We need a robot that carries small orders from a hotel's front desk up to the guest's room, riding the lift by itself. The buyers are hotels and the firms that equip them, ordering a few at a time from our catalogue, about 2,000 a year in all. It has to carry 10 kg, and take a box 180 mm each way. Goods stay locked in until the guest touches the screen, and should sit 500 to 900 mm above the floor so that a wheelchair user can reach them. Corridors are narrow, so nothing may swing or slide outside its own outline while it's unloaded. A litre spilled inside mustn't reach the electronics.

Keep it within a 550 mm circle, 1.1 m high and 40 kg empty. It should do 1.2 m/s and run 8 hours on a charge, on carpet and polished floors, up 1 in 12 ramps, over 12 mm sills and 30 mm lift gaps. It must never drive down a stair. If it touches somebody it should stop at 30 N or less, and closing on a hand it may press with 50 N at most. People will lean on the top of the compartment, say 200 N. It needs a stop button. It backs onto our existing dock, which has two sprung pads 103 and 129 mm above the floor, the upper one positive, giving up to 29.4 V and 5 A.

We're an assembler of service machines, with a small crew using hand tools. Our toolmaker won't take on a plastics tool with more than two side slides. A hotel's own technician should be able to change the battery on site without dismantling the body.

# The design

**What the corridor asks**

Empty mass is planned at 35 kg, so 45 kg loaded, or 441 N. On a 1 in 12 ramp that needs 441 × 0.083 = 37 N of drive. A stair seen at full speed sets the braking case, and a 12 mm sill sets the suspension.

**1. A round base that turns on the spot**

Two driven wheels lie on the centre line, with four casters round them. A car-like layout with steered wheels would have to shunt to turn round in a lift; this one turns within its own circle. The base is 490 mm across, 60 mm under the limit.

With rigidly mounted drive wheels, a sill under the casters would lift the tyres and lose drive. So each wheel hangs on a milled aluminium arm, 150 mm from pivot to axle, and can rise 15 mm and drop 10.

- Each spring gives 60 N at 190 mm from the pivot: 60 × 190 / 150 = 76 N at the tyre. With about 31 N of wheel and arm weight, the tyre carries 107 N.
- Both tyres carry 214 N of the empty 343 N, so the casters stay on the floor.
- A 10 mm spring-steel bar ties both arms together, so that the tyres and not the narrower casters resist a sideways push.

The 50 mm casters sweep to about 214 mm from the centre, just inside the skirt's hem. In a 30 mm gap such a wheel sinks 25 − √(25² − 15²) = 5 mm.

**2. Direct drive**

The ramp needs 37 × 0.0825 / 2 = 1.5 Nm a wheel, and braking at 1.5 m/s² needs 45 × 1.5 × 0.0825 / 2 = 2.8 Nm. A bought 165 mm hub motor gives 5 Nm rated and 12 peak, and 138 rpm is 1.2 m/s. A geared motor beside each wheel would take width from the battery. The motor's fixed 16 mm shaft is clamped by its flats under the arm.

**3. Heavy things low, goods at hand height**

The 4.5 kg battery lies on a 4 mm steel chassis plate, with the electronics above it. The compartment stands on a shelf at 619 mm, carried by four 20 mm aluminium profiles. The tray's floor is 626 mm up, and the goods stand on a grid at 656. A low compartment would lower the centre of mass, but goods would fall below the 500 mm limit.

**4. A door that vanishes**

A hinged door would swing outside the outline. A door sliding up would stand some 270 mm out of the top. Below the shelf there are 619 − 306 = 313 mm: less a 37 mm crossbar and two 3 mm pads, exactly 270 mm of travel. So the door drops inside the shell.

- A 20-tooth pulley of 2 mm pitch moves the belt 40 mm a turn. At 130 rpm the door takes 270 / 87 = 3.1 s.
- The worm gearmotor could pull 0.5 / 0.00637 = 78 N, so its current is limited to 45 N at the belt. Closing upwards, the door's own weight takes part of that.
- Two sprung bolts, rated 1,000 N each, shoot under the steel carrier, and the motor lowers the door onto them. Even a 200 N lean at one side, nearly all on one bolt, stays far below that, and it bypasses belt and worm. They stay locked without power.

A lift-out tray holds 2.3 litres. A spilled litre stands 25 mm deep in it, so a moulded grid carries the goods 30 mm up; on the tray's floor, a full-size watertight box would take up the litre's room. Braking at 1.5 m/s² lifts the litre by 105 × 1.5 / 9.81 = 16 mm at the wall, and slopping may double that: 25 + 32 = 57 mm. A 32 mm rim would let it over. This one stands 60 mm high, 58 inside, which still leaves about 190 mm under the padded roof edge for the 180 mm box. Down a 1 in 12 ramp the slope adds 105 / 12 = 9 mm, so there the controller brakes at 1 m/s² at most: 25 + 9 + 2 × 105 × 1 / 9.81 = 55 mm. A drip pan lies over the boards, below the windows in the middle of the body floor.

**5. Seeing stairs, feeling people**

A lidar looks out through a 48 mm slot with a view of 240 degrees. It sees only one level, so two range sensors look down at the floor about 800 mm ahead of the front casters. A stop from 1.2 m/s takes 1.2² / (2 × 1.5) = 480 mm, plus 50 for the readings. On a mopped floor I allow 650. Two infrared sensors look down 62 mm beyond the rear casters; backing at 0.25 m/s, it stops in about 30.

The skirt is the bumper. Each half hangs on six rubber mounts of 5 N/mm, so 0.7 mm of travel takes 6 × 5 × 0.7 = 21 N plus the switch springs. The switches are normally closed and in series, so a broken wire also stops the robot. After 2.5 mm, ribs meet the chassis rim.

The stop button first brakes the wheels and then cuts power to wheels and door. The computers stay on.

**6. Energy and the dock**

25.2 V × 25.6 Ah = 645 Wh; at a mean 70 W that is 9.2 hours. Seven lithium-ion cells in series are full at the dock's 29.4 V. Two nickel-plated brass contacts reach 246 mm behind the centre, just proud of the skirt, and their circuit is dead off the dock.

**7. Cables**

Motor leads leave through the shafts and loop along the arms, so they flex near the pivot. The main harness climbs behind the slot's back wall, out of the lidar's view, and up the profiles, clear of the door. Drives talk over CAN, lidar and head over Ethernet.

**How the pieces are made**

- Skirt, shells, cheeks, cap, liner: injection-moulded ABS, 3 mm. Formed sheet would need every boss and rib bonded on. Front and rear shells use two slides each, for the flank strips' beds and screw holes.
- Door, camera window, light ring: moulded polycarbonate. Cargo tray, its grid and drip pan: polypropylene.
- Chassis, carrier, most brackets: laser-cut steel, bent where needed. Decks, shelf, rails and the head's sensor bracket: 5052 aluminium sheet.
- Arms and their clamps: milled 6061. Pins, rods, pillars: turned steel. Door tracks: milled acetal.
- Buffers and gaskets: die-cut.
- Bought: hub motors, casters, battery, driver, computers, sensors, screen, door motor, locks.

**Order of assembly**

1. Casters, pivot brackets, lower buffers, rubber mounts and front sensors on the chassis; the dock plate is built aside and screwed on.
2. Motors in their arms, then anti-roll bar, springs and upper buffers.
3. Battery and electronics tray.
4. Deck with light ring, base cover and lidar.
5. Body floor with profiles, tracks, locks and door drive.
6. Door, belt, then shelf with liner.
7. Head plate, shield and cap.
8. Skirts and shells; last, the strips that hide the seam screws.

To change the battery: raise the robot to reach the rear skirt's six screws from below, take the skirt off, unplug, lift out the dock plate (two screws), undo two thumb screws and pull the pack back by its strap. The body shells stay on.

**Check against the brief**

| Target | Verdict |
|---|---|
| 550 mm circle, 1.1 m high | met: 492 mm over the contacts, 975 mm |
| 40 kg empty | 35 kg estimated, without the brakes and ballast asked for below; weigh the first one with them |
| 10 kg, 180 mm box | box met; loaded shelf to be tested |
| Goods at 500 to 900 mm | met: 656 mm to about 840, the top of the box |
| Locked until touched; nothing outside the outline | lock and outline met: two sprung bolts; the door drops 270 mm inside the shell; opening at the guest's touch is wired for, but its software is still to be written |
| One litre spilled | met standing level: the litre stands 25 mm deep, under the grid that carries the goods; on the move, the 60 mm rim is to be tested in a hard stop, on the level and down a ramp |
| 1.2 m/s; 1 in 12 ramp | met on dry hard floors: 138 rpm; 1.5 of 5 Nm; a mopped ramp takes 37 N and the rolling drag out of 45 × 1.2 = 54 N of grip, so that and carpet are to be tested |
| 8 hours | met by a new pack if the mean stays at 70 W: 9.2 hours; missed once it has aged below 560 / 645 = 87%, so measure the mean, then enlarge the pack or set when it's replaced |
| 12 mm sill, 30 mm gap | to be tested, forwards at 0.5 m/s at most; missed from rest against a sill, where the front casters need about 113 × √(25² − 13²) / 13 = 186 N, beyond the tyres' grip on a polished floor: it must back off for a run-up, or get larger casters |
| Stairs | 800 mm of sight against 530 to 650 on the level; down a mopped ramp only at 0.7 m/s: 0.7² / (2 × 0.4) = 0.61 m, plus 0.03 for the readings; to be tested |
| 30 N touch | missed except at a crawl: the switches open at about 25 N estimated on the skirt, but the robot can't stop within the skirt's 2.5 mm of travel; a flat object behind meets the charging contacts first, which don't sense it; it needs softer mounts and longer switches for more travel, a wider skirt whose hem then still clears the casters, a speed near people and backwards that stops within that travel, and contacts that work the rear switches off the dock |
| 50 N on a hand | steady push met: 45 N limit at the belt; the first knock to be tested |
| 200 N lean | bolts met; door, carrier, cap and head plate to be tested |
| Dock, stop button | contacts met: 103 and 129 mm up, the upper one positive, fused at 7 A for the dock's 5; stop button met on the level, missed on a ramp, where the robot creeps once the power is cut; backing onto the dock to be tested |
| Two slides a tool | met: two each for the front and rear shells |
| Battery on site | met: ten screws, and the body shells stay on |
| Riding the lift | not shown: it has Wi-Fi and 4G, but nothing yet calls a lift or picks a floor; the hotels must say what link their lifts offer |
| Hand tools | enough for the screws; clinch nuts, studs and standoffs, dowels and bushes need a press, so suppliers must be asked to fit them |

**Weak spots**

- Empty, a sideways shove at 900 mm would tip it at 343 × 160 / 900 = 61 N on a stiff suspension, and I expect nearer 50 as the real one leans. Backwards the casters decide: trailing inward, the rear ones stand 124 mm from the centre, and at most 343 × 124 / 900 = 47 N tips it. A wider track and base would help, but take room in lifts. Wheels and casters must still move out within the 30 mm a side that the limit leaves, which the bumper's longer travel and the contacts must share, and ballast go low, up to 40 kg, with harder springs so that the tyres can brake it. With all 30 mm that gives 392 × 190 / 900 = 83 N sideways when stiff, perhaps 68 as it leans: enough for a 200 N lean about 20 degrees off upright. Backwards it gives at most 392 × 154 / 900 = 67 N, so the shares must be worked out, and the lean tested.
- Backwards it manages only sills of about 5 mm, so it turns round in the lift and reverses only onto the dock.
- At full speed a sill could pitch it over. So sills, lift gaps and ramps are marked on its map when it's set up, and the controller takes a marked sill or gap at 0.5 m/s at most. For a sill that nobody marked, finer floor sensors, still to be proved on a 12 mm rise, must also slow it to 0.5 m/s: at a mopped floor's 1.2 m/s² that takes (1.2² − 0.5²) / (2 × 1.2) = 0.5 m, plus 0.05 for the readings, of 0.8 seen. Down a 1 in 12 ramp the slope takes 0.8 of those 1.2 m/s², so there the controller keeps it to 0.7 m/s.
- There is no friction brake: without power it creeps on a ramp. Each wheel needs a spring-applied 3 Nm brake, against the ramp's 1.5, or 1.7 with 5 kg of ballast, and a hand release so that a dead robot can be pushed out of a lift; it costs width.
- The door has no hand release, so a dead robot keeps its goods. It would keep a caught hand too: a pull outside must free the belt; the bolts still lock a shut door.

**Not yet fit to meet guests**

The model that follows has none of the changes still asked for above. All of them hold up its release.

design.py (build123d, millimetres) builds the pieces and their assembly, and ends with product, the parts list, where each made piece names the folder of its shop programs. Its other words: bodies: what moves as one, the first standing still; joins: how the copies of a body hold; joints: a tree, each at 0 in the pose drawn; after: joints that move first; stops: copies that meet at the end of a range; couples: gears, screws, belts and cables; followers: pushed along until they touch; rolls: how it runs on the floor; springs: their two ends; order: each copy with the way it comes from, and how far; show: about six seconds of the product at work; along: threaded on before the wire is fixed; in_place: wound, tied or threaded where it sits; carries: the load of its use; yearly: how many are made in a year; spec: the ratings, loads, sizes and flows of such a product; drives: what moves each axis; tools: tool points with their payload; harnesses: wires and cables with their ends, holds and runs, cut to length. Part 1 of 5:

FILE: design.py
"""Hotel delivery robot: a round two-wheeled base, a tapered body with one compartment, and a door that drops inside the shell.

The front, with the lidar, looks toward -y; the cargo door toward +y. Left is +x. Angles round the body count from the front.
"""
import math
from functools import cache
from itertools import accumulate

from build123d import *


X, Y, Z = Vector(1, 0, 0), Vector(0, 1, 0), Vector(0, 0, 1)
SIDES = (1, -1)
HANDS = (("left", 1, 1), ("right", -1, 2))  # name, side, number of the copy
ENDS = (("front", -1, 1), ("rear", 1, 2))
FAR = 1200

# ---- Skin
WALL, SEAM, LEVEL_SEAM, DRAFT = 3, 0.4, 1, 0.6
CORNER_R, ROOT_R = WALL / 2, WALL / 4  # inside corners between walls; at ribs, and where more would sink a face that shows
ROOT_SINK = 0.02  # a rounded root runs out so far inside its wall
SHUT_OFF = 3  # degrees by which an edge leans where the halves of its mould shut on each other
SHUT_SLOPE = math.tan(math.radians(SHUT_OFF))
SKIRT_Z, RING_Z, RING_TOP, SLOT_Z, FLOOR_Z, SILL_Z = 30, 214, 234, 255, 303, 608
SKIRT_HEM, SKIRT_KNEE, SKIRT_BELLY, SKIRT_TOP = (222, SKIRT_Z), (233, 50), (245, 160), (243, RING_Z)
SKIRT_SLOTS = [(129, 33, 8), (103, 33, 8), (80, 16, 8), (155, 14, 8)]  # z, length, height
PLUG_SINK = 1.8  # in front, a sunk plug shuts the top slot
BUMP_TRAVEL = 2.5  # each half of the skirt is a bumper, and gives so far
BUMP_GAP, SKIRT_EDGE_T = BUMP_TRAVEL + 0.2, 2
RING_LIP_R = SKIRT_TOP[0] - SKIRT_EDGE_T - BUMP_GAP  # the ring's lip backs the rebated top edge of a pushed skirt
RING_R, FLARE_R, COAT_R, LIP_R, APRON_R, HEAD_R, DOOR_R = 241, 236, 204, 196.5, 195.5, 195, 190.5
# The bevelled edge of the outer shells, from the front round to the back: angle, z of its crest, width of the bevel
EDGE = [(0, 721, 7), (14, 725, 7), (25, 740, 7), (33, 765, 7), (39.5, 801, 7), (47, 843, 7), (56, 874, 7), (67, 884, 7), (78, 876, 7), (90, 867, 7),
        (104, 857, 7), (118, 843, 8), (128, 832, 8), (133, 815, 9), (135, 785, 9), (135.3, 730, 9), (135.5, 670, 9), (136, 610, 10),
        (138.5, 560, 12), (143.5, 507, 15), (151, 455, 22), (159, 422, 33), (169, 402, 47), (180, 396, 54)]
STRIP_Z, STRIP_LENGTH, STRIP_WIDTH, STRIP_T, TAPE = 575, 364, 38, 1.4, 0.1
STRIP_GAP = 0.6  # round a strip in its bed; it takes the gate's stub
BUTTON_Z, BUTTON_D, BUTTON_HEAD = 425, 19, 22
STOP_Z, STOP_HEAD = 690, 29  # the stop's mushroom stands 9 proud of the left strip
SEAM_SCREW_Z, SEAM_SCREW_Y, PAD_DEPTH, SEAM_GRIP = (470, 585, 635, 725), 10, 5.8, 3.7  # under the strips
SKIRT_RIB_X, CHEEK_RIB_Z, REAR_RIB_Z, RIB_DEPTH, RIB_TIP = (28, 75, 125, 170), (680, 770), 262, 7, 1.3  # inside
TONGUE_Y, TONGUE_T, TONGUE_LAP, TONGUE_R = (42, 125), 2.6, 12, COAT_R - WALL - TAPE / 2  # a cheek's lap inside the rear shell
CRESCENT_HALF, CRESCENT_TOP, CRESCENT_TIP, CRESCENT_LOW = 71, 456, 445, 404
SLOT_WALL = [(50, -118), (178, -28), (250, -28)]  # the back wall of the lidar slot leaves a view of 240 degrees
SLOT_SCREW_X, SLOT_SCREW_Z = 194, 283
LIDAR_Y, LIDAR_D = -165, 70
SHIELD_Y, SCOOP_TOP, SCOOP_DEEPEST, SCOOP_LOW, SCOOP_R, SCOOP_HALF, SCOOP_SAG = -76, 915, 826, 803, 169, (63, 80), 15
SHIELD_SIDE = [(SHIELD_Y + drop * SHUT_SLOPE, 910 - drop) for drop in (80, -80)]  # y and z along the upright seam between shield and cap
SLIT_Z, SLIT_LENGTH, SLIT_HEIGHT = 880, 106, 16
SONAR_Z, SONAR_X, SONAR_PITCH, SONAR_HOLE = 775, 32, 27, 12

# The top slopes down toward the door; its sizes are radii and heights on this plane
TOP_TILT = 12.5
TOP = Plane((0, 0, 902), x_dir=X, z_dir=Z.rotate(Axis.X, -TOP_TILT))
CROWN, CROWN_R, SHOULDER_CENTRE, SHOULDER_R, BAND, SHIELD_SEAM = 30, 1900, (120, -37), 86, 55, 7
PLINTH_TOP, PLINTH_WIDTH, PLINTH_BACK, PLINTH_FRONT = 38, 204, -12, -118
SCREEN_V, WINDOW_W, WINDOW_H = -83, 162, 100
MIC_V, MIC_R, GRILLE_PITCH = 58, 33, 6
BROW_Y, EARS, EAR_RADII = 112, [(86, 86), (132, 124), (156, 190), (156, 300)], (20, 45)  # the door's opening, in plan
EAR_TIP_Z = 851  # down the tips of the ears the opening widens by the shut-off angle
LID_CROWN, LID_R, LID_REACH, DOOR_Z, DOOR_EDGE_Y, DOOR_TRAVEL = 21, 580, 5, 596, 108, 270
BOSS_D, INSERT_HOLE, INSERT_L = 10, 5.6, 8  # bosses for M4 heat-set inserts, 6.3 over the knurl

# ---- Sheet metal and screws
CHASSIS_T, PLATE_T, SHEET_T, THIN_T, EDGE_BREAK = 4, 3, 2, 1.5, 0.5
CLEAR = {3: 3.4, 4: 4.5, 5: 5.5, 6: 6.6}
WIDE_HOLE, RING_HOLE = 5, 5.3  # for M4 screws that stand far apart in a moulding, whose shrinkage scatters: in sheet, and in the moulded ring
CLINCH = {3: (4.2, 6.3, 1.5), 4: (5.4, 7.9, 2), 5: (6.4, 8.7, 2)}  # self-clinching nuts: hole, body, height
STANDOFF_D, STANDOFF_L, PCB_T = 4.2, 8, 1.6


def mirrored(*points):
    return [(s * p[0], *p[1:]) for p in points for s in SIDES]


def both_ends(points):
    return [(x, s * y) for x, y in points for s in SIDES]


def corners(x, y, width, length):
    return [(x + i * width / 2, y + j * length / 2) for i in SIDES for j in SIDES]


def skirt_inside(z):
    side = Edge.make_three_point_arc(SKIRT_KNEE, SKIRT_BELLY, SKIRT_TOP)
    return side.arc_center.X + math.sqrt(side.radius ** 2 - (z - side.arc_center.Y) ** 2) - WALL


# ---- Running gear
WHEEL_D, WHEEL_W, TRACK, SHAFT_D, SHAFT_FLATS = 165, 45, 320, 16, 14
CHASSIS_Z, CHASSIS_R = 67, 228
CHASSIS_TOP, AXLE_Z = CHASSIS_Z + CHASSIS_T, WHEEL_D / 2
ARM_X, ARM_W, ARM_H, ARM_LENGTH, PIN_D, WHEEL_DROP, WHEEL_RISE = 118, 28, 16, 150, 12, 10, 15
PIVOT_Z = AXLE_Z + SHAFT_FLATS / 2  # low and far ahead, so that driving and braking change the tyre's load little
ARM_TOP, ARM_RANGE = PIVOT_Z + ARM_H, [round(math.degrees(travel / ARM_LENGTH), 1) for travel in (-WHEEL_DROP, WHEEL_RISE)]
BUSH_D, FORK_W, FORK_HOLES, PIN_GROOVE = 14, ARM_W + 2.4 + 2 * SHEET_T, corners(0, 0, 14, 20), (9, 1.2)
DOWEL_D, DOWEL_L, FORK_DOWELS = 3, 8, [(0, s * 14) for s in SIDES]
DOWEL_PRESS, DOWEL_SLIP, DOWEL_SLOT = DOWEL_D - 0.02, DOWEL_D + 0.03, DOWEL_D + 1
AXLE_CLAMP_L, AXLE_CLAMP_H, AXLE_SCREW_PITCH, AXLE_NIP = 44, 21, 30, 0.4
SPRING_Y, SPRING_D, SPRING_WIRE, SPRING_COILS, SPRING_FREE, SPRING_L, SPRING_SEAT = 40, 24, 2.2, 6.5, 65, 48, 2  # 107 N and 5.7 N/mm at each tyre
SPRING_Z = ARM_TOP - SPRING_SEAT
ROD_D, ROD_L, ROD_STUD, ROD_THREAD, ROD_SLOT = 8, 97, 13, 20, (15, 9)
TOMMY_D, ROD_TOMMY_Z = 3, 14  # a bar in this hole holds rod or pin while its locknut is turned
BUFFER_D, BUFFER_H, SPRING_CAP_T, SPRING_CAP_L, SPRING_CAP_BORE = 14, 6, 4, 23, ROD_D + 0.2  # slim, as the spring's foot swings with the arm
SPRING_SPIGOT_D, SPRING_SPIGOT_L, SPRING_CAP_CHAMFER = 18, 4, 0.3  # the spigot centres the spring's end coil
SPRING_SPIGOT_END = SPRING_SPIGOT_L + (SPRING_SPIGOT_D - BUFFER_D) / 2
# The anti-roll bar ties the arms together with 330 Nm a radian, so that the tyres carry a sideways push; its sizes count from the pivot
BAR_D, BAR_BEND_R, BAR_Y, BAR_END, BAR_NIP = 10, 20, -30, 48, 1
BAR_Z = ARM_H + BAR_NIP / 2
BAR_CLAMP_Y, BAR_CLAMP_L, BAR_CLAMP_H, BAR_CLAMP_HOLES, BAR_CLAMP_THREAD = 26, 40, 11, corners(0, 0, 19, 24), 10
CASTERS = [(s * x, y) for s in SIDES for x, y in ((98, 140), (74, -154))]  # as far out as they can swivel inside the hem
CASTER_D, CASTER_TRAIL, CASTER_SQUARE, CASTER_PLATE_T = 50, 16, 42, 2.5  # sills to 15 and a lift's gap are taken forward, at 0.5 m/s at most
CASTER_SCREWS = [p for x, y in CASTERS for p in corners(x, y, CASTER_SQUARE, CASTER_SQUARE)]
FORK_SCREWS, DOWELS = [mirrored(*[(ARM_X + x, y - ARM_LENGTH) for x, y in points]) for points in (FORK_HOLES, FORK_DOWELS)]

# ---- In the base
BATTERY_W, BATTERY_L, BATTERY_H, PAD_T, PAD_SQUEEZE = 180, 240, 89, 6, 1.5
BATTERY_Z = CHASSIS_TOP + THIN_T + PAD_T - PAD_SQUEEZE
BATTERY_SCREWS, HOLDER_SCREWS, HOLDER_Y = corners(0, 0, 130, 190), corners(0, 0, 44, 280), BATTERY_L / 2 + 0.5 + SHEET_T
SPACERS, SPACER_L = mirrored((42, -132), (97, 106)), 100  # the battery is drawn out by its strap between the rear pair
TRAY_Z = CHASSIS_TOP + SPACER_L
TRAY_TOP = TRAY_Z + SHEET_T
DRIVER_Y, DRIVER_SIZE = -45, (150, 97, 31)
DRIVER_TOP = TRAY_TOP + DRIVER_SIZE[2]
DRIVER_STUDS = corners(0, DRIVER_Y, 141, 60)
POWER_BOARD, CONTROLLER_BOARD, BODY_BOARD, BOARD_EDGE, MIC_BOARD_D = (120, 140), (80, 140), (80, 120), 4.5, 76
POWER_X, CONTROLLER_X, BOARD_Y, BODY_BOARD_Z = 65, -45, 112, 490
POWER_HOLES, CONTROLLER_HOLES = [corners(0, 0, *[v - 2 * BOARD_EDGE for v in size]) + mirrored((size[0] / 2 - BOARD_EDGE, 0))
                                 for size in (POWER_BOARD, CONTROLLER_BOARD)]
POWER_HOLES += [(15, s * (POWER_BOARD[1] / 2 - BOARD_EDGE)) for s in SIDES]
BODY_BOARD_HOLES = corners(0, 0, *[v - 2 * BOARD_EDGE for v in BODY_BOARD])
BASE_BOARD_SCREWS = [(middle + x, BOARD_Y + y) for middle, points in ((POWER_X, POWER_HOLES), (CONTROLLER_X, CONTROLLER_HOLES)) for x, y in points]
BODY_BOARD_SCREWS = [(x, BODY_BOARD_Z + y) for x, y in BODY_BOARD_HOLES]
DROP_SENSORS, RANGER_PITCH = mirrored((52, 186)), 37  # backing at 0.25 m/s, they lead the rear castors by 62 mm; it stops in 30
DROP_SCREWS = [(x + s * RANGER_PITCH / 2, y) for x, y in DROP_SENSORS for s in SIDES]
NOSE_Y, NOSE_SCREWS, HORN_PITCH, SKIRT_SONAR_PITCH = -224, mirrored((13, -194)), 19, 44
DOCK_EDGE_Y, DOCK_W, DOCK_SCREWS, DOCK_TOP = 170, 212, mirrored((92, 194)), CHASSIS_TOP + SHEET_T
BLOCK_Y, BLOCK_SIZE, BLOCK_SCREW_X, RECEIVER_D, TIE_HOLE = 212, (70, 12, 90), 26, 6, (-30, 116)
BLOCK_BACK, BLOCK_FRONT = BLOCK_Y + BLOCK_SIZE[1] / 2, BLOCK_Y - BLOCK_SIZE[1] / 2
CONTACT_Y, CONTACT_HALF, CONTACT_SCREW_X = 246, 11, 22.5  # both contacts stand proud of the skirt, for the dock's sprung pads
CONTACT_W, CONTACT_T, CONTACT_TAB_X = 6.3, 0.8, 44  # one end is a 6.3 x 0.8 quick-connect tab
CONTACT_SCREWS = mirrored(*[(CONTACT_SCREW_X, z) for z, _, _ in SKIRT_SLOTS[:2]])
SWITCH, SWITCH_HOLE, SWITCH_H = (140, 143), (21.1, 36.8), 24  # the isolator for shipping and service; a finger reaches it under the hem
SKIRT_SCREWS, LEDGE_W, LEDGE_T, LEDGE_SLOPE = mirrored((37, -205), (118, -178), (187, -100)), 24, 2.6, math.tan(math.radians(2 * DRAFT))
MOUNT_D, MOUNT_H, MOUNT_FOOT, MOUNT_STUD = 10, 10, 4.5, 6  # a skirt hangs on six rubber mounts; 25 N moves it 0.7 and opens a bump switch
LEDGE_Z = CHASSIS_Z - MOUNT_H
BUMP_ANGLE, BUMP_SWITCH, BUMP_HOLES, PLUNGER_D, PLUNGER_TIP = 17, (28, 16, 10), [(s * 11, s * 5) for s in SIDES], 4, 18
BUMP_PLACES = [Rot(0, 0, 90 + e * (90 - s * BUMP_ANGLE)) * Pos(0, PLUNGER_TIP + 0.05 - skirt_inside(z + BUMP_SWITCH[2] / 2), z)
               for e, z in ((-1, CHASSIS_TOP), (1, DOCK_TOP)) for s in SIDES]
FRONT_BUMP_SCREWS, REAR_BUMP_SCREWS = [[tuple((place * Pos(p)).position)[:2] for place in places for p in BUMP_HOLES]
                                       for places in (BUMP_PLACES[:2], BUMP_PLACES[2:])]
DECK_Z, DECK_R = 228, 221
DECK_TOP, FLOOR_TOP = DECK_Z + PLATE_T, FLOOR_Z + PLATE_T
PILLAR_FLATS, PILLAR_THREAD, PILLARS = 12, 11, corners(0, 0, 310, 224)
POSTS = mirrored((SLOT_SCREW_X, SLOT_WALL[-1][1] + WALL + 0.2 + PILLAR_FLATS / 2), (125, 125), (100, -68))
RING_BORE_R, COVER_SCREWS = 206, mirrored((80, -197), (200, -73))  # the cover's screws hold the front half of the ring too
RING_SCREWS = [(x, -y) for x, y in COVER_SCREWS]
LIDAR_Z, LIDAR_H, LIDAR_BASE, CRADLE_W = 211, 86, 64, 82
LIDAR_SCREWS, CRADLE_SCREWS = corners(0, LIDAR_Y, 44, 30), corners(0, LIDAR_Y, 106, 26)
PAN_Y, PAN_SIZE, TRAY_WALL = 100, (104, 184, 20), 2
PAN_SCREWS = [(0, PAN_Y + s * (PAN_SIZE[1] / 2 + 7)) for s in SIDES]

# ---- In the body
PROFILE, UPRIGHT_X, UPRIGHT_Y, UPRIGHT_THREAD = 20, 135, (-95, 35), 15
UPRIGHTS = mirrored(*[(UPRIGHT_X, y) for y in UPRIGHT_Y])
SHELF_Z, HEAD_Z = 619, 888
SHELF_TOP, HEAD_TOP = SHELF_Z + SHEET_T, HEAD_Z + SHEET_T
SHELF_SCREW_Z, RAIL_SCREW_Z = SHELF_Z - 13, (440, 700)
GROMMETS, GROMMET_D = mirrored((80, 40)), 32
COMPUTER_Y, COMPUTER_SIZE = -85, (140, 110, 48)
COMPUTER_SCREWS = corners(0, COMPUTER_Y, 156, 70)
# The stair sensors look forward and down through the lidar slot, at the floor 800 mm ahead of the front castors.
# From 1.2 m/s it stops in 530: 50 for four readings, and 480 at 1.5 m/s2. Loaded and on a mopped floor, the tyres give 1.2 m/s2, and it needs 650.
STAIR_TURN, STAIR_DIP, STAIR_Y, STAIR_RISE, STAIR_W = 18, 21, -170, 8, 42
STAIR_SENSOR, STAIR_SENSOR_HOLES = (35, 13, 12), mirrored((13, 2))
STAIR_PLACES = [Rot(0, 0, s * STAIR_TURN) * Pos(0, STAIR_Y, FLOOR_TOP) for s in SIDES]
STAIR_FEET, STAIR_WINDOW = mirrored((15, 13)), ((0, -34), STAIR_SENSOR[0] + 2, 60)
STAIR_LEAF = Plane(Z * (THIN_T / 2) + Z.rotate(Axis.X, STAIR_DIP) * STAIR_RISE, x_dir=X, z_dir=-Y.rotate(Axis.X, STAIR_DIP))
STAIR_SCREWS = [tuple((place * Pos(foot)).position)[:2] for place in STAIR_PLACES for foot in STAIR_FEET]
CAP_SCREWS = mirrored((157, -62), (137, 70))
SENSOR_Y, SENSOR_SCREWS, SHIELD_SCREWS = -144, mirrored((80, -126)), mirrored((95, 765), (95, 860))
CAMERA_TILT, CAMERA_BEND_Z, CAMERA_RISE, CAMERA_PITCH = 17, 871, 17, 45
SONAR_TURN, SONAR_BEND_X, SONAR_REACH, SONAR_TAB_H, SONAR_SCREW_PITCH = 9.5, 54, 29.2, 24, 34  # each pair stands square to the shield
SPEAKERS, SPEAKER_PITCH, HEAD_COMPUTER_Y, HEAD_COMPUTER = mirrored((134, -35)), 80, -72, (100, 72)
SPEAKER_SCREWS = [(x, y + s * SPEAKER_PITCH / 2) for x, y in SPEAKERS for s in SIDES]
HEAD_COMPUTER_SCREWS = corners(0, HEAD_COMPUTER_Y, 92, 64)
ANTENNA_SIZE, ANTENNA_RISE, ANTENNA_TURN = (70, 14, 0.6), 34, 36  # one for each radio, inside the cap's shoulder: degrees up it, and round from the front
ANTENNA_PLACES = [TOP.location * Rot(0, 0, s * ANTENNA_TURN - 90) for s in SIDES]
SCREEN_W, SCREEN_H, SCREEN_T, GASKET_T, GASKET_SQUEEZE, MIC_GASKET_T = 176, 112, 8, 3, 1, 2
SCREEN_BACK = PLINTH_TOP - WALL - GASKET_T + GASKET_SQUEEZE - SCREEN_T
CLAMP_X, CLAMP_SPAN, CLAMP_EAR = 40, 112, 10
CLAMP_PLANE = Plane(TOP.from_local_coords((0, SCREEN_V, SCREEN_BACK)), x_dir=X, z_dir=TOP.z_dir)
CLAMP_SCREWS = [CLAMP_PLANE.from_local_coords((s * CLAMP_X, e * CLAMP_SPAN / 2, 0)) + Y * (e * CLAMP_EAR) for s in SIDES for e in SIDES]
LINER_BACK, LINER_W, LINER_H, LINER_CORNER, LID_GAP = -138, 224, 258, 22, 7.5
LINER_SCREWS, ACCESS_D, LAMP_Y, LAMP_D = mirrored((70, -95), (70, 35)), 9, 20, 20
CARGO_TRAY_Y, CARGO_TRAY = -26, (216, 214, 60)  # a litre stands 25 deep, and slops to 57 in a hard stop
GRID_H, GRID_PITCH = 30, (40.5, 39)  # the grid's feet stand clear of the tray's dimples
LINER_ROOF = SHELF_TOP + LINER_H + 2 * (LAMP_Y - LINER_BACK) * math.tan(math.radians(DRAFT))

# ---- Door drive
BUMPER_H, CARRIER_Y, CARRIER_X = 3, 98, 165
CROSSBAR = (FLOOR_TOP + BUMPER_H + DOOR_TRAVEL, SHELF_Z - BUMPER_H)
LINING_Z = CROSSBAR[1] + 2
DOOR_SCREWS, ROLLER_Z, ROLLER_D = mirrored((145, 625), (145, 770)), (600, 760), 13
TRACK_L, TRACK_H, TRACK_FLOOR, TRACK_GROOVE, TRACK_SINK, TRACK_SCREWS = 470, 12, 5, ROLLER_D + 0.2, 9.6, (-190, 0, 190)
TRACK_Z = FLOOR_TOP + TRACK_L / 2
ROLLER_PLAY = 0.4  # set at assembly: a nut on each side of the carrier moves a roller 2 mm either way
ROLLER_X = UPRIGHT_X + PROFILE / 2 + TRACK_FLOOR + ROLLER_PLAY
DRIVE_Y, DRIVE_W, PULLEY_Z, IDLER_Z = 50, 96, 279, 594
DRIVE_FRONT, CARRIER_FRONT = DRIVE_Y - PLATE_T, CARRIER_Y - PLATE_T
DRIVE_FEET, DRIVE_STUDS, MOTOR_SCREWS = mirrored((38, 33)), mirrored((14, 33)), corners(0, PULLEY_Z + 9, 28, 40)
PULLEY_TEETH, BELT_PITCH, BELT_W, BELT_T, PULLEY_R, BELT_Y = 20, 2, 6, 1.2, 6.1, 63.5  # GT2
BELT_CLAMP_Z, BELT_CLAMP_PITCH = CROSSBAR[0] - 10.5, 12
IDLER_PIN_D, IDLER_JOURNAL, IDLER_COLLAR, IDLER_W, IDLER_STUD, IDLER_GROOVE = 10, 4.96, 8.9, 9, 11, (4, 0.8)
END_SWITCH_Y, END_SWITCH_L, CREEP = CARRIER_FRONT - 1.5, 55, 18  # a switch sees the crossbar so far before its pads; the door creeps the rest
END_SWITCHES = [(-33, CROSSBAR[1] - CREEP), (-33, CROSSBAR[0] - DOOR_TRAVEL + CREEP)]
# Two bolts spring under the shut door's carrier, and the motor lets it down on them: they, not the belt, bear a lean on the lid
LOCK_X, LOCK_W, LOCK_H, LOCK_PITCH = (-32, 23), 26, 28, 40
BOLT, BOLT_X, BOLT_RISE, BOLT_STROKE, BOLT_GAP = 10, (-10, 34), 15, 10, 1.2
LOCK_Y, LOCK_Z = UPRIGHT_Y[1] + PROFILE / 2, CROSSBAR[0] - BOLT_GAP - BOLT / 2


# ---------------------------------------------------------------- Features that many pieces share

def at(point, way=Z, x_dir=None):
    """A place at point, with its z along way."""
    return Plane(point, x_dir=x_dir, z_dir=way).location


def round_body(radius, angle, z):
    return Vector(radius * math.sin(math.radians(angle)), -radius * math.cos(math.radians(angle)), z)


def both_sides(points):
    """An outline from its half at +x."""
    return [(-x, y) for x, y in reversed(points) if x] + list(points)


def block(xs, ys, zs, mode=Mode.ADD):
    with Locations((sum(xs) / 2, sum(ys) / 2, sum(zs) / 2)):
        Box(abs(xs[1] - xs[0]), abs(ys[1] - ys[0]), abs(zs[1] - zs[0]), mode=mode)


def keep(xs=(-FAR, FAR), ys=(-FAR, FAR), zs=(-FAR, FAR)):
    block(xs, ys, zs, Mode.INTERSECT)


def rods(points, way, d, length, mode=Mode.ADD):
    with Locations(*[at(p, way) for p in points]):
        Cylinder(d / 2, length, align=(Align.CENTER, Align.CENTER, Align.MIN), mode=mode)


def holes(points, way, d, depth):
    rods(points, way, d, depth, Mode.SUBTRACT)


def tapers(points, way, d, length, draft, mode=Mode.ADD):
    with Locations(*[at(p, way) for p in points]):
        Cone(d / 2, d / 2 + length * math.tan(math.radians(draft)), length, align=(Align.CENTER, Align.CENTER, Align.MIN), mode=mode)


def turned(profile, mode=Mode.ADD, plane=Plane.XZ):
    """Revolves a profile of (radius, z) about z."""
    with BuildSketch(plane) as section:
        Polygon(*profile, align=None)
    revolve(section.sketch, Axis.Z, mode=mode)


def bosses(tips, way, within, cored_within):
    """Bosses for inserts, from their tips along way into a shell's wall, cored down to the wall."""
    with BuildPart() as cores:
        rods(tips, way, INSERT_HOLE, INSERT_L + 1)
        tapers(tips, way, INSERT_HOLE - 0.3, 60, -0.5)
        add(cored_within, mode=Mode.INTERSECT)
    with BuildPart() as part:
        tapers(tips, way, BOSS_D, 60, DRAFT)
        add(within, mode=Mode.INTERSECT)
        add(cores.part, mode=Mode.SUBTRACT)
    return part.part


# ---------------------------------------------------------------- The skin: the bodies that the shells are cut from

FLARE_ARC = ((SILL_Z - RING_TOP) ** 2 + (FLARE_R - COAT_R) ** 2) / (2 * (FLARE_R - COAT_R))


def coat_radius(z):
    """Straight above the door's sill, a hollow arc below it."""
    return COAT_R + FLARE_ARC - math.sqrt(FLARE_ARC ** 2 - max(SILL_Z - z, 0) ** 2)


def pad_x(z):
    """Where the shells bear on the flank rail."""
    return round(coat_radius(z) - PAD_DEPTH, 1)


@cache
def flare(inset, bore=0):
    low, middle, high = RING_Z, 420, 920
    with BuildPart() as part:
        with BuildSketch(Plane.XZ):
            with BuildLine():
                arc = ThreePointArc(*[(coat_radius(z) - inset, z) for z in (low, middle, SILL_Z)])
                Polyline(arc @ 1, (COAT_R - inset, high), (bore, high), (bore, low), arc @ 0)
            make_face()
        revolve(axis=Axis.Z)
    return part.part


def bevel(inset):
    """The ribbon that cuts the shells' edge: round the shield, over the shoulders, down beside the door and round the relief."""
    rows = EDGE + [(360 - a, z, w) for a, z, w in EDGE[-2:0:-1]]
    crests = [round_body(APRON_R, a, z) for a, z, _ in rows]
    run = [0, *accumulate((q - p).length for p, q in zip(crests, crests[1:] + crests[:1]))]
    inner, outer = [], []
    for k, (angle, z, width) in enumerate(rows):
        crest = crests[k]
        along = ((crests[(k + 1) % len(rows)] - crest).normalized() + (crest - crests[k - 1]).normalized()).normalized()
        foot = crest + along.cross(round_body(1, angle, 0)).normalized() * width
        slope = Vector(foot.X, foot.Y).normalized() * coat_radius(foot.Z) + Z * foot.Z - crest
        crest = crest + along.cross(slope).normalized() * inset
        step = coat_radius(foot.Z) - APRON_R
        inner.append(crest - slope * (3.5 / step))
        outer.append(crest + slope * (1 + 2 / step))
    return Face.make_surface_from_curves(*[Edge.make_spline(points, periodic=True, parameters=run) for points in (inner, outer)])


@cache
def coat(inset, bore):
    """The flared body under the bevel, round a plain cylinder of radius bore."""
    with BuildPart() as tube:
        add(flare(inset, bore - 1.5))
        split(bisect_by=bevel(inset), keep=Keep.BOTH)
    with BuildPart() as part:
        add(min(tube.solids(), key=lambda s: s.center().Z))
        if inset:
            fillet(part.edges().filter_by(GeomType.BSPLINE).filter_by(lambda e: math.hypot((e @ 0.5).X, (e @ 0.5).Y) > bore), WALL)
        rods([(0, 0, RING_Z - 5)], Z, 2 * bore, 750)
    return part.part


def strip_prism(grow):
    with BuildPart() as part:
        with BuildSketch(Plane.YZ), Locations((0, STRIP_Z)):
            SlotOverall(STRIP_LENGTH + 2 * grow, STRIP_WIDTH + 2 * grow, rotation=90)
        extrude(amount=300, both=True)
    return part.part


def seam_screws(heights, side_y, sides=SIDES):
    """The flush heads of a shell's screws, and the way they face."""
    return [(Vector(s * (pad_x(z) + SEAM_GRIP), side_y * SEAM_SCREW_Y, z), X * s) for s in sides for z in heights]


@cache
def flank_pads():
    """Flat seats inside the seam, which run out into the wall."""
    with BuildPart() as part:
        for z in SEAM_SCREW_Z:
            for s in SIDES:
                with BuildSketch(Plane.YZ.offset(s * pad_x(z))), Locations((0, z)):
                    Polygon((0, -5), (40, -16), (40, 16), (0, 5), (-40, 16), (-40, -16), align=None)
                extrude(amount=6, dir=X * s)
        add(flare(WALL - 0.6), mode=Mode.INTERSECT)
    return part.part


@cache
def flank_recesses():
    """The strips' beds, with the countersunk screw holes and the buttons' openings."""
    with BuildPart() as part:
        add(strip_prism(STRIP_GAP))
        add(flare(STRIP_T + TAPE), mode=Mode.SUBTRACT)
        for head, way in seam_screws(SEAM_SCREW_Z, 1) + seam_screws(SEAM_SCREW_Z, -1):
            tapers([head - way * 2.4], way, 4.2, 4, 45)
            rods([head], -way, 4.5, SEAM_GRIP)
        rods([(0, 0, BUTTON_Z)], -X, BUTTON_HEAD + 1, 250)
        rods([(0, 0, STOP_Z)], X, STOP_HEAD + 1, 250)
        rods([(0, 0, 0)], Z, 2 * LIP_R + 1, FAR, Mode.SUBTRACT)
    return part.part


def crescent_prism(grow):
    with BuildPart() as part:
        with BuildSketch(Plane.XZ) as outline:
            with BuildLine():
                ThreePointArc((-CRESCENT_HALF, CRESCENT_TIP), (0, CRESCENT_LOW), (CRESCENT_HALF, CRESCENT_TIP))
                Polyline(both_sides([(CRESCENT_HALF - 18, CRESCENT_TOP), (CRESCENT_HALF, CRESCENT_TIP)]))
            make_face()
            fillet(outline.vertices().group_by(Axis.Y)[-1], 25)
            fillet(outline.vertices().group_by(Axis.Y)[0], 3)
            if grow:
                offset(amount=grow)
        extrude(amount=250, dir=Y)
    return part.part


def crescent_recess():
    with BuildPart() as part:
        add(crescent_prism(0.3))
        holes([(0, 0, 0)], Z, 2 * (APRON_R - STRIP_T - TAPE), FAR)
    return part.part


@cache
def bowl(inset):
    """The base: widest under the light ring, rounded in at the hem."""
    hem, knee, belly, top = [Vector(r - inset, z) for r, z in (SKIRT_HEM, SKIRT_KNEE, SKIRT_BELLY, SKIRT_TOP)]
    with BuildPart() as part:
        with BuildSketch(Plane.XZ):
            with BuildLine():
                side = ThreePointArc(top, belly, knee)
                foot = TangentArc(knee, hem - X * (0.3 * inset), tangent=side % 1)
                Polyline(foot @ 1, (0, SKIRT_Z), (0, RING_Z), top)
            make_face()
        revolve(axis=Axis.Z)
    return part.part


@cache
def head_barrel(inset):
    with BuildPart() as part:
        lean = math.tan(math.radians(DRAFT))
        turned([(0, 680), (HEAD_R + 1 - inset, 680), (HEAD_R + 1 - inset, 800), (HEAD_R + 1 - inset - 200 * lean, 1000), (0, 1000)])
    return part.part


def dome(inset):
    """The top, lying level: a low crown, and the screen's plinth, which spreads into the rounded shoulder in front."""
    with BuildPart() as plinth:
        with BuildSketch(Plane.XY.offset(PLINTH_TOP - inset)) as plan:
            half, back, front = PLINTH_WIDTH / 2 - 0.4 * inset, PLINTH_BACK - 0.4 * inset, PLINTH_FRONT - 0.4 * inset
            Polygon(*both_sides([(230, -230), (230, front), (half, front), (half, back)]), align=None)
            fillet(plan.vertices().group_by(Axis.Y)[-1], 14 - 0.4 * inset)
            fillet(plan.vertices().filter_by(lambda v: abs(v.X) < 200 and abs(v.Y - front) < 0.01), 32 + 0.4 * inset)
        extrude(amount=-28)
        draft(plinth.faces().filter_by(lambda f: abs(f.normal_at().Z) < 0.1 and f.center().length < 220), Plane.XY.offset(PLINTH_TOP - inset), 45)
        fillet(plinth.edges().group_by(Axis.Z)[-1].filter_by(lambda e: e.center().length < 220), 15 - inset)
    with BuildPart() as part:
        with Locations(at((0, 0, CROWN - CROWN_R), Y, -Z)):
            Sphere(CROWN_R - inset)
        add(plinth.part)
        keep(xs=(-200, 200), ys=(-210, 230), zs=(-160, 50))
        block((-200, 200), (-210, -130), (-160, 25))
        fillet(part.faces().filter_by(GeomType.SPHERE).edges().filter_by(lambda e: abs(e.center().X) < 199 and e.center().Y < 100), 7 + inset)
        with BuildSketch(Plane.YZ):
            with Locations(SHOULDER_CENTRE):
                Circle(SHOULDER_R - inset)
            outward = X.rotate(Axis.Z, TOP_TILT + 1)
            knee = Vector(SHOULDER_CENTRE) + outward * (SHOULDER_R - inset)
            foot = knee + outward.cross(Z) * 135
            Polygon((0, foot.Y), foot, knee, (SHOULDER_CENTRE[0], 45), (0, 45), align=None)
        revolve(axis=Axis.Z, mode=Mode.INTERSECT)
        shoulder = part.faces().filter_by(lambda f: f.geom_type in (GeomType.TORUS, GeomType.REVOLUTION) and f.area > 9000)
        fillet(shoulder.edges().filter_by(lambda e: e.bounding_box().min.Z > 12), 12 - inset)
    return part.part


def ear_outline(grow):
    """All that lies on the door's side of its opening, seen from above: a brow between two ears."""
    with BuildSketch() as outline:
        with BuildLine():
            ThreePointArc(*both_sides([(0, BROW_Y), EARS[0]]))
            Polyline(*EARS, *[(-x, y) for x, y in reversed(EARS)])
        make_face()
        for (x, y), radius in zip(EARS, EAR_RADII):
            fillet(outline.vertices().filter_by(lambda v: abs(v.Y - y) < 0.01), radius)
        if grow:
            offset(amount=grow, kind=Kind.INTERSECTION)
    return outline.sketch


def ear_prism(grow, lean=0):
    with BuildPart() as part:
        extrude(Pos(0, 0, FLOOR_Z) * ear_outline(grow), 700, dir=Z)
        if lean:
            draft(part.faces().filter_by(lambda f: abs(f.normal_at().Z) < 0.1), Plane.XY.offset(HEAD_TOP), -lean)
    return part.part


@cache
def head(inset):
    """The cap: the dome on its band, with a rounded brow over the door."""
    with BuildPart() as part:
        add(TOP.location * dome(inset))
        add(ear_prism(inset, DRAFT), mode=Mode.SUBTRACT)
        keep(ys=(-FAR, 152))
        jamb = part.faces().filter_by(lambda f: 0.005 < f.normal_at().Z < 0.02)
        brow = jamb.edges().filter_by(lambda e: TOP.to_local_coords(e @ 0.5).Z > -25)
        fillet(brow, 9 - inset)
        add(head_barrel(inset), mode=Mode.INTERSECT)
    return part.part


@cache
def door_body(inset):
    """An upright cylinder under a crowned lid."""
    with BuildPart() as part:
        with Locations(at((0, 0, DOOR_Z - 40), Z, -Y)):
            Cylinder(DOOR_R - inset, 450, align=(Align.CENTER, Align.CENTER, Align.MIN))
        with Locations(at(TOP.from_local_coords((0, 0, LID_CROWN - LID_R)), X, -Z)):
            Sphere(LID_R - inset, mode=Mode.INTERSECT)
        fillet(part.faces().filter_by(GeomType.SPHERE).edges(), 14 - inset)
    return part.part


def scoop_cone(inset):
    """The back wall of the camera's recess leans forward, over a sloping ledge."""
    lean, ledge = (HEAD_R - SCOOP_R) / (SCOOP_TOP - SCOOP_DEEPEST), (HEAD_R - SCOOP_R) / (SCOOP_DEEPEST - SCOOP_LOW)
    r, z = SCOOP_R - 1.15 * inset, SCOOP_DEEPEST - 0.33 * inset
    with BuildPart() as part:
        with BuildSketch(Plane.XZ) as section:
            Polygon((0, z - 60), (r + 60 * ledge, z - 60), (r, z), (r + 130 * lean, z + 130), (0, z + 130), align=None)
            fillet(section.vertices().sort_by_distance((r, z))[0], 4 + inset)
        revolve(axis=Axis.Z)
    return part.part


@cache
def shield_body(inset):
    sections = []
    for y, grow in ((-145, inset - 6), (-205, inset + 6)):
        with BuildSketch(Plane.XZ.offset(-y)) as outline:
            with BuildLine():
                lip = ThreePointArc(*both_sides([(0, SCOOP_LOW - grow), (SCOOP_HALF[0] + grow, SCOOP_LOW + SCOOP_SAG - grow)]))
                Polyline(lip @ 0, *both_sides([(SCOOP_HALF[1] + grow, SCOOP_TOP + 15)]), lip @ 1)
            make_face()
            fillet(outline.vertices().group_by(Axis.Y)[0], 12 + grow)
        sections.append(outline.sketch)
    with BuildPart() as scoop:
        loft(sections)
        add(scoop_cone(inset), mode=Mode.SUBTRACT)
        if not inset:
            fillet(scoop.edges(Select.NEW), ROOT_R)
    with BuildPart() as part:
        add(head_barrel(inset))
        add(scoop.part, mode=Mode.SUBTRACT)
        if inset:
            fillet(part.edges(Select.NEW).filter_by(lambda e: e.center().Z < SLIT_Z), ROOT_R)
    return part.part


def slit_prism(grow):
    with BuildPart() as part:
        with BuildSketch(Plane.XZ.offset(160)), Locations((0, SLIT_Z)):
            RectangleRounded(SLIT_LENGTH + 2 * grow, SLIT_HEIGHT + 2 * grow, 4 + grow)
        extrude(amount=40)
    return part.part


@cache
def cover_body(inset):
    """The floor and the back wall of the lidar slot."""
    with BuildPart() as slot:
        with BuildSketch(Plane.XY.offset(SLOT_Z - inset)) as plan:
            Polygon(*reversed(both_sides(SLOT_WALL + [(SLOT_WALL[-1][0], -300)])), align=None)
            fillet(plan.vertices().filter_by(lambda v: abs(v.X) < 200), 20)
            if inset:
                offset(amount=inset, kind=Kind.INTERSECTION)
        extrude(amount=80, dir=Z)
        draft(slot.faces().filter_by(lambda f: abs(f.normal_at().Z) < 0.1), Plane.XY.offset(SLOT_SCREW_Z), -DRAFT)
        fillet(slot.edges().group_by(Axis.Z)[0].filter_by(lambda e: math.hypot(e.center().X, e.center().Y) < FLARE_R), CORNER_R + inset)
    with BuildPart() as part:
        add(flare(inset))
        keep(zs=(RING_Z + 1, FLOOR_Z + 20))
        add(slot.part, mode=Mode.SUBTRACT)
        if inset == WALL:
            fillet(part.edges(Select.NEW).filter_by(lambda e: e.center().Z < FLOOR_Z), CORNER_R)
    return part.part


# ---------------------------------------------------------------- Shells and covers

def skirt_ledges():
    with BuildPart() as band:  # the strip of the wall that they grow from
        add(bowl(WALL / 3))
        add(bowl(WALL - ROOT_SINK), mode=Mode.SUBTRACT)
        keep(ys=(-FAR, -60), zs=(LEDGE_Z - 6.5, LEDGE_Z + 3))
    with BuildPart() as part:  # they hang on the rubber mounts under the chassis
        for x, y in SKIRT_SCREWS:
            for reach in (-8, 70):
                with BuildSketch(Plane.XZ.offset(reach - y)), Locations((x, LEDGE_Z)):
                    Rectangle(LEDGE_W + reach * LEDGE_SLOPE, LEDGE_T + reach * LEDGE_SLOPE, align=(Align.CENTER, Align.MAX))
            loft(ruled=True)
        add(bowl(WALL / 2), mode=Mode.INTERSECT)
        add(band.part)
        fillet(part.edges(Select.NEW).filter_by(lambda e: math.hypot(e.center().X, e.center().Y) < skirt_inside(e.center().Z) + 0.5), ROOT_R)
    return part.part


def skirt_ribs():
    """They end the bumper's travel, and lead a knock into the rim of the chassis."""
    rim, belly, spread = CHASSIS_R + BUMP_TRAVEL, SKIRT_BELLY[0] - WALL - RIB_DEPTH, 30 * math.tan(math.radians(DRAFT))
    with BuildPart() as part:
        with BuildSketch(Plane.XY.offset(SKIRT_Z + 10)):
            with Locations(*mirrored(*[(x, 2 - math.sqrt(rim ** 2 - x ** 2)) for x in SKIRT_RIB_X])):
                Polygon(*both_sides([(RIB_TIP / 2 + spread, -30), (RIB_TIP / 2, 0)]), align=None)
        extrude(amount=RING_Z, dir=Z)
        turned([(0, 0), (rim, 0), (rim, CHASSIS_TOP + 4), (belly, 130), (belly, RING_Z - 22), (belly + 20, RING_Z + 42), (0, RING_Z + 42)], Mode.SUBTRACT)
        add(bowl(WALL / 2), mode=Mode.INTERSECT)
    return part.part


def skirt_openings():
    with BuildPart() as part:
        with BuildSketch(Plane.XZ.offset(225)):
            for z, length, height in SKIRT_SLOTS:
                with Locations((0, z)):
                    SlotOverall(length, height)
        extrude(amount=30)
    return part.part


def skirt_moulding():
    with BuildPart() as part:
        add(bowl(0))
        add(bowl(WALL), mode=Mode.SUBTRACT)
        keep(ys=(-FAR, -BUMP_GAP / 2))
        add(skirt_ribs())
        fillet(part.edges(Select.NEW).filter_by(lambda e: e.length > RIB_DEPTH), ROOT_R)
        add(skirt_ledges())
        add(skirt_openings(), mode=Mode.SUBTRACT)
        holes([(0, 0, RING_Z)], -Z, 2 * (RING_LIP_R + BUMP_GAP), 6)
    return part.part


def make_skirt():
    """One half of the base; front and rear are alike."""
    with BuildPart() as part:
        add(skirt_moulding())
        holes([(x, y, LEDGE_Z) for x, y in SKIRT_SCREWS], -Z, 4.5, WALL)
    return part.part


RING_WEB = RING_TOP - WALL
RING_SECTION = [(RING_BORE_R, RING_WEB), (DECK_R + 1, RING_WEB), (DECK_R + 1.4, RING_Z + 2), (DECK_R + 3.2, RING_Z + 2), (DECK_R + 3.4, RING_WEB),
                (FLARE_R - 2.3, RING_WEB), (RING_R - 4.5, RING_Z + 4), (RING_R - 4.4, RING_Z - 4), (RING_LIP_R - 0.1, RING_Z - 4),
                (RING_LIP_R, RING_Z + LEVEL_SEAM), (RING_R, RING_Z + LEVEL_SEAM), (FLARE_R, RING_TOP), (RING_BORE_R, RING_TOP)]


def make_light_ring():
    """Half of the ring: the diffuser, a web that lies on the deck, and a rib that carries the LED strip."""
    with BuildPart() as part:
        with BuildSketch(Plane.XZ) as section:
            Polygon(*RING_SECTION, align=None)
            fillet(section.vertices().sort_by_distance((FLARE_R, RING_WEB))[0], CORNER_R)
            fillet(section.vertices().sort_by_distance((DECK_R, RING_WEB))[:2], ROOT_R)
            fillet(section.vertices().sort_by_distance((RING_LIP_R, RING_Z))[0], ROOT_R)
        revolve(axis=Axis.Z)
        keep(ys=(-FAR, -SEAM / 2))
        holes([(x, y, RING_WEB) for x, y in COVER_SCREWS], Z, RING_HOLE, WALL)
    return part.part


def cover_bosses():
    return bosses([(x, y, RING_TOP) for x, y in COVER_SCREWS], Z, cover_body(WALL / 2), cover_body(WALL + 0.5))


def cover_notches():
    """The heads of the uprights' screws pass through these as the cover is pulled forward."""
    with BuildPart() as part:
        for s in SIDES:
            block((s * UPRIGHT_X - 6, s * UPRIGHT_X + 6), (-FLARE_R, 0), (FLOOR_Z - 3.5, FLOOR_Z))
    return part.part


def cover_moulding():
    with BuildPart() as part:
        add(cover_body(0))
        add(cover_body(WALL), mode=Mode.SUBTRACT)
        keep(ys=(-FAR, -SEAM / 2), zs=(RING_TOP + SEAM / 2, FLOOR_Z - LEVEL_SEAM))
        add(cover_bosses())
        add(cover_notches(), mode=Mode.SUBTRACT)
        holes([(0, LIDAR_Y, SLOT_Z)], -Z, LIDAR_D + 3, WALL)
    return part.part


def make_base_cover():
    with BuildPart() as part:
        add(cover_moulding())
        holes([(s * SLOT_SCREW_X, SLOT_WALL[-1][1] - 1, SLOT_SCREW_Z) for s in SIDES], Y, 5.5, WALL + 2)
    return part.part


@cache
def coat_shell():
    with BuildPart() as part:
        add(coat(0, APRON_R))
        add(coat(WALL, LIP_R), mode=Mode.SUBTRACT)
        add(flank_pads())
        add(flank_recesses(), mode=Mode.SUBTRACT)
    return part.part


def make_front_shell():
    with BuildPart() as part:
        add(coat_shell())
        keep(ys=(-FAR, -SEAM / 2), zs=(FLOOR_Z, FAR))
    return part.part


def hoop_rib(z, xs, ys):
    def flank(s):
        root, toe = [(coat_radius(z + s * rise) - WALL + ROOT_SINK, z + s * rise) for rise in (1, 2.5)]
        return [(coat_radius(z) - WALL + 0.5 - RIB_DEPTH, z + s * RIB_TIP / 2), root, toe, (toe[0] + 0.5, toe[1])]

    lower, upper = flank(-1), flank(1)
    with BuildPart() as part:
        with BuildSketch(Plane.XZ) as section:
            Polygon(*lower, *reversed(upper), align=None)
            fillet([section.vertices().sort_by_distance(side[1])[0] for side in (lower, upper)], ROOT_R)
        revolve(axis=Axis.Z)
        keep(xs, ys)
    return part.part


def cheek_stiffeners():
    """The tongue and two ribs."""
    inner, root, foot, edge = TONGUE_R - TONGUE_T, TONGUE_R + 0.5, SILL_Z - TONGUE_LAP, SILL_Z + SEAM / 2
    with BuildPart() as part:
        turned([(inner, foot), (TONGUE_R, foot), (TONGUE_R, edge), (root, edge), (root, edge + 8), (inner, edge + 2)])
        keep((0, FAR), TONGUE_Y)
        add([hoop_rib(z, (0, FAR), (28, TONGUE_Y[1])) for z in CHEEK_RIB_Z])
    return part.part


def make_left_cheek():
    """Screwed along the flank, and bonded by its tongue along the sill."""
    with BuildPart() as part:
        add(coat_shell())
        keep(xs=(0, FAR), ys=(SEAM / 2, FAR), zs=(SILL_Z + SEAM / 2, FAR))
        add(cheek_stiffeners())
    return part.part


def make_right_cheek():
    with BuildPart() as part:
        add(coat_shell())
        keep(xs=(-FAR, 0), ys=(SEAM / 2, FAR), zs=(SILL_Z + SEAM / 2, FAR))
        mirror(cheek_stiffeners(), Plane.YZ)
    return part.part


@cache
def rear_body():
    """The coat's rear half, to above the sill, rounded where the bevel meets the floor of the relief."""
    with BuildPart() as part:
        add(coat(0, APRON_R))
        keep(ys=(SEAM / 2, FAR), zs=(RING_TOP + LEVEL_SEAM, SILL_Z + 50))
        fillet(part.edges().filter_by(GeomType.BSPLINE).filter_by(lambda e: math.hypot((e @ 0.5).X, (e @ 0.5).Y) < APRON_R + 0.1), CORNER_R)
    return part.part


def make_rear_shell():
    """With the U-shaped relief under the door."""
    with BuildPart() as pads:
        add(flank_pads())
        keep(ys=(SEAM / 2, FAR), zs=(0, SILL_Z))
    with BuildPart() as part:
        add(rear_body())
        add(coat(WALL, APRON_R - WALL), mode=Mode.SUBTRACT)
        add(pads.part)
        add(flank_recesses(), mode=Mode.SUBTRACT)
        keep(zs=(0, SILL_Z - SEAM / 2))
        add(hoop_rib(REAR_RIB_Z, (-FAR, FAR), (60, FAR)))
        add(crescent_recess(), mode=Mode.SUBTRACT)
    return part.part


def flank_strip(button_z, button_head):
    with BuildPart() as part:
        add(strip_prism(0), rotation=(0, 0, 90))
        add(flare(TAPE), mode=Mode.INTERSECT)
        add(flare(STRIP_T + TAPE / 2), mode=Mode.SUBTRACT)
        keep(ys=(-FAR, 0))
        holes([(0, 0, button_z)], -Y, button_head + 1, 250)
    return part.part


def make_flank_strip():
    return flank_strip(BUTTON_Z, BUTTON_HEAD)


def make_stop_strip():
    return flank_strip(STOP_Z, STOP_HEAD)

def make_crescent():
    with BuildPart() as part:
        add(crescent_prism(0))
        rods([(0, 0, 0)], Z, 2 * APRON_R + 1, FAR, Mode.INTERSECT)
        holes([(0, 0, 0)], Z, 2 * (APRON_R - STRIP_T) - TAPE, FAR)
    return part.part


def shield_bosses():
    return bosses([(x, SENSOR_Y, z) for x, z in SHIELD_SCREWS], -Y, head_barrel(WALL / 2), head_barrel(WALL + 0.5))


def shield_outline():
    """The shield ends under the cap, at the shoulders, and behind the front shell."""
    with BuildPart() as part:
        with BuildSketch(Plane.YZ):
            Polygon(*[(y - SEAM, z) for y, z in SHIELD_SIDE], (-205, 990), (-205, 685), align=None)
        extrude(amount=210, both=True)
        split(bisect_by=TOP.offset(-SHIELD_SEAM - SEAM / 2), keep=Keep.BOTTOM)
        add(slit_prism(0.2), mode=Mode.SUBTRACT)
        holes([(s * SONAR_X + e * SONAR_PITCH / 2, -175, SONAR_Z) for s in SIDES for e in SIDES], -Y, SONAR_HOLE, 25)
    return part.part


def make_shield():
    with BuildPart() as part:
        add(shield_body(0))
        add(shield_body(WALL), mode=Mode.SUBTRACT)
        add(shield_outline(), mode=Mode.INTERSECT)
        add(shield_bosses())
    return part.part


def make_slit_window():
    with BuildPart() as rim:
        add(slit_prism(4))
        add(scoop_cone(WALL + TAPE / 2), mode=Mode.INTERSECT)
    with BuildPart() as part:
        add(slit_prism(0))
        add(scoop_cone(1.5), mode=Mode.INTERSECT)
        add(rim.part)
        add(scoop_cone(WALL + 1.5), mode=Mode.SUBTRACT)
    return part.part


MIC_TILT = TOP_TILT + math.degrees(MIC_V / CROWN_R)
MIC_AXIS = Z.rotate(Axis.X, -MIC_TILT)
MIC_PLANE = Plane(TOP.from_local_coords((0, 0, CROWN - CROWN_R)) + MIC_AXIS * (CROWN_R - WALL), x_dir=X, z_dir=-MIC_AXIS)
MICROPHONES = [Vector(0, 0), *[round_body(MIC_R, a, 0) for a in range(0, 360, 60)]]


def cap_pinholes():
    """Two speaker fields beside the plinth, and seven microphone ports."""
    field = [(122 + column * GRILLE_PITCH * 0.87, -(row + column % 2 / 2) * GRILLE_PITCH) for column in range(8) for row in range(16)]
    with BuildPart() as part:
        rods([(s * x, y, HEAD_TOP + 25) for x, y in field if math.hypot(x, y - 4) < 164 for s in SIDES], Z, 2, 45)
        rods([MIC_PLANE.from_local_coords(p) - Z * 3 for p in MICROPHONES], Z, 2, 10)
    return part.part


def screen_window():
    with BuildPart() as part:
        with BuildSketch(TOP.offset(PLINTH_TOP - WALL - 0.5)), Locations((0, SCREEN_V)):
            RectangleRounded(WINDOW_W - 2, WINDOW_H - 2, 1.5)
        extrude(amount=WALL + 1, taper=-16)
    return part.part


def cap_bosses():
    with BuildPart() as part:
        tapers(CLAMP_SCREWS, Z, 6, 20, DRAFT)
        add(head(WALL / 2), mode=Mode.INTERSECT)
        holes(CLAMP_SCREWS, Z, 2.3, 8.5)
        add(bosses([(x, y, HEAD_TOP) for x, y in CAP_SCREWS], Z, head(WALL / 2), head(WALL + 0.5)))
    return part.part


def shield_notch():
    with BuildPart() as part:
        with BuildSketch(Plane.YZ):
            Polygon(*SHIELD_SIDE, (-250, 990), (-250, 830), align=None)
        extrude(amount=250, both=True)
        split(bisect_by=TOP.offset(-SHIELD_SEAM), keep=Keep.BOTTOM)
    return part.part


@cache
def doorway():
    gap = 1.5
    with BuildPart() as part:
        add(door_body(-gap))
        tapers([(0, 0, EAR_TIP_Z)], -Z, 2 * (DOOR_R + gap + 0.1), 60, SHUT_OFF)
        keep(ys=(75, FAR))
    return part.part


def cap_outline():
    """The band ends behind the shells; the shield and the door take their share of it."""
    with BuildPart() as part:
        block((-220, 220), (-220, 220), (750, 990))
        split(bisect_by=TOP.offset(-BAND))
        add([doorway(), shield_notch()], mode=Mode.SUBTRACT)
    return part.part


def make_top_cap():
    with BuildPart() as part:
        add(head(0))
        add(head(WALL), mode=Mode.SUBTRACT)
        add(cap_outline(), mode=Mode.INTERSECT)
        add([screen_window(), cap_pinholes()], mode=Mode.SUBTRACT)
        add(cap_bosses())
    return part.part


def door_bosses():
    return bosses([(x, CARRIER_Y, z) for x, z in DOOR_SCREWS], Y, door_body(WALL / 2), door_body(WALL + 0.5))


def door_outline():
    """The lid reaches under the brow; the wings, which carry the bosses, behind the cheeks."""
    with BuildPart() as part:
        add(ear_prism(LID_REACH))
        block((-200, 200), (DOOR_EDGE_Y, 200), (DOOR_Z, DOOR_SCREWS[-1][1] + 20))
        keep(zs=(DOOR_Z, FAR))
    return part.part


def make_door():
    with BuildPart() as part:
        add(door_body(0))
        add(door_body(WALL), mode=Mode.SUBTRACT)
        add(door_outline(), mode=Mode.INTERSECT)
        add(door_bosses())
    return part.part


def make_door_lining():
    """The door's inner wall. It shuts the liner's mouth, so that goods reach neither the door's shaft nor the room under its lid."""
    with BuildPart() as part:
        add(door_body(WALL + TAPE / 2))
        add(ear_prism(LID_REACH), mode=Mode.INTERSECT)
        add(ear_prism(LID_REACH - WALL), mode=Mode.SUBTRACT)
        keep(zs=(LINING_Z, FAR))
    return part.part


def liner_body(inset):
    """The compartment widens toward the door; its floor is level."""
    sections = []
    for y in (LINER_BACK + inset, 130):
        spread = 2 * (y - LINER_BACK) * math.tan(math.radians(DRAFT)) - 2 * inset
        with BuildSketch(Plane.XZ.offset(-y)) as section, Locations((0, SHELF_TOP + inset)):
            RectangleRounded(LINER_W + spread, LINER_H + spread, LINER_CORNER - inset, align=(Align.CENTER, Align.MIN))
        sections.append(section.sketch)
    with BuildPart() as part:
        loft(sections, ruled=True)
        fillet(part.edges().group_by(Axis.Y)[0], 12 - inset)
    return part.part


def liner_jambs():
    with BuildPart() as part:
        for s in SIDES:
            block((s * (LINER_W / 2 - 0.5), s * 134), (80, 130), (SHELF_TOP + 26, SHELF_TOP + LINER_H - 26))
        add(ear_prism(LID_GAP + WALL), mode=Mode.INTERSECT)
    return part.part
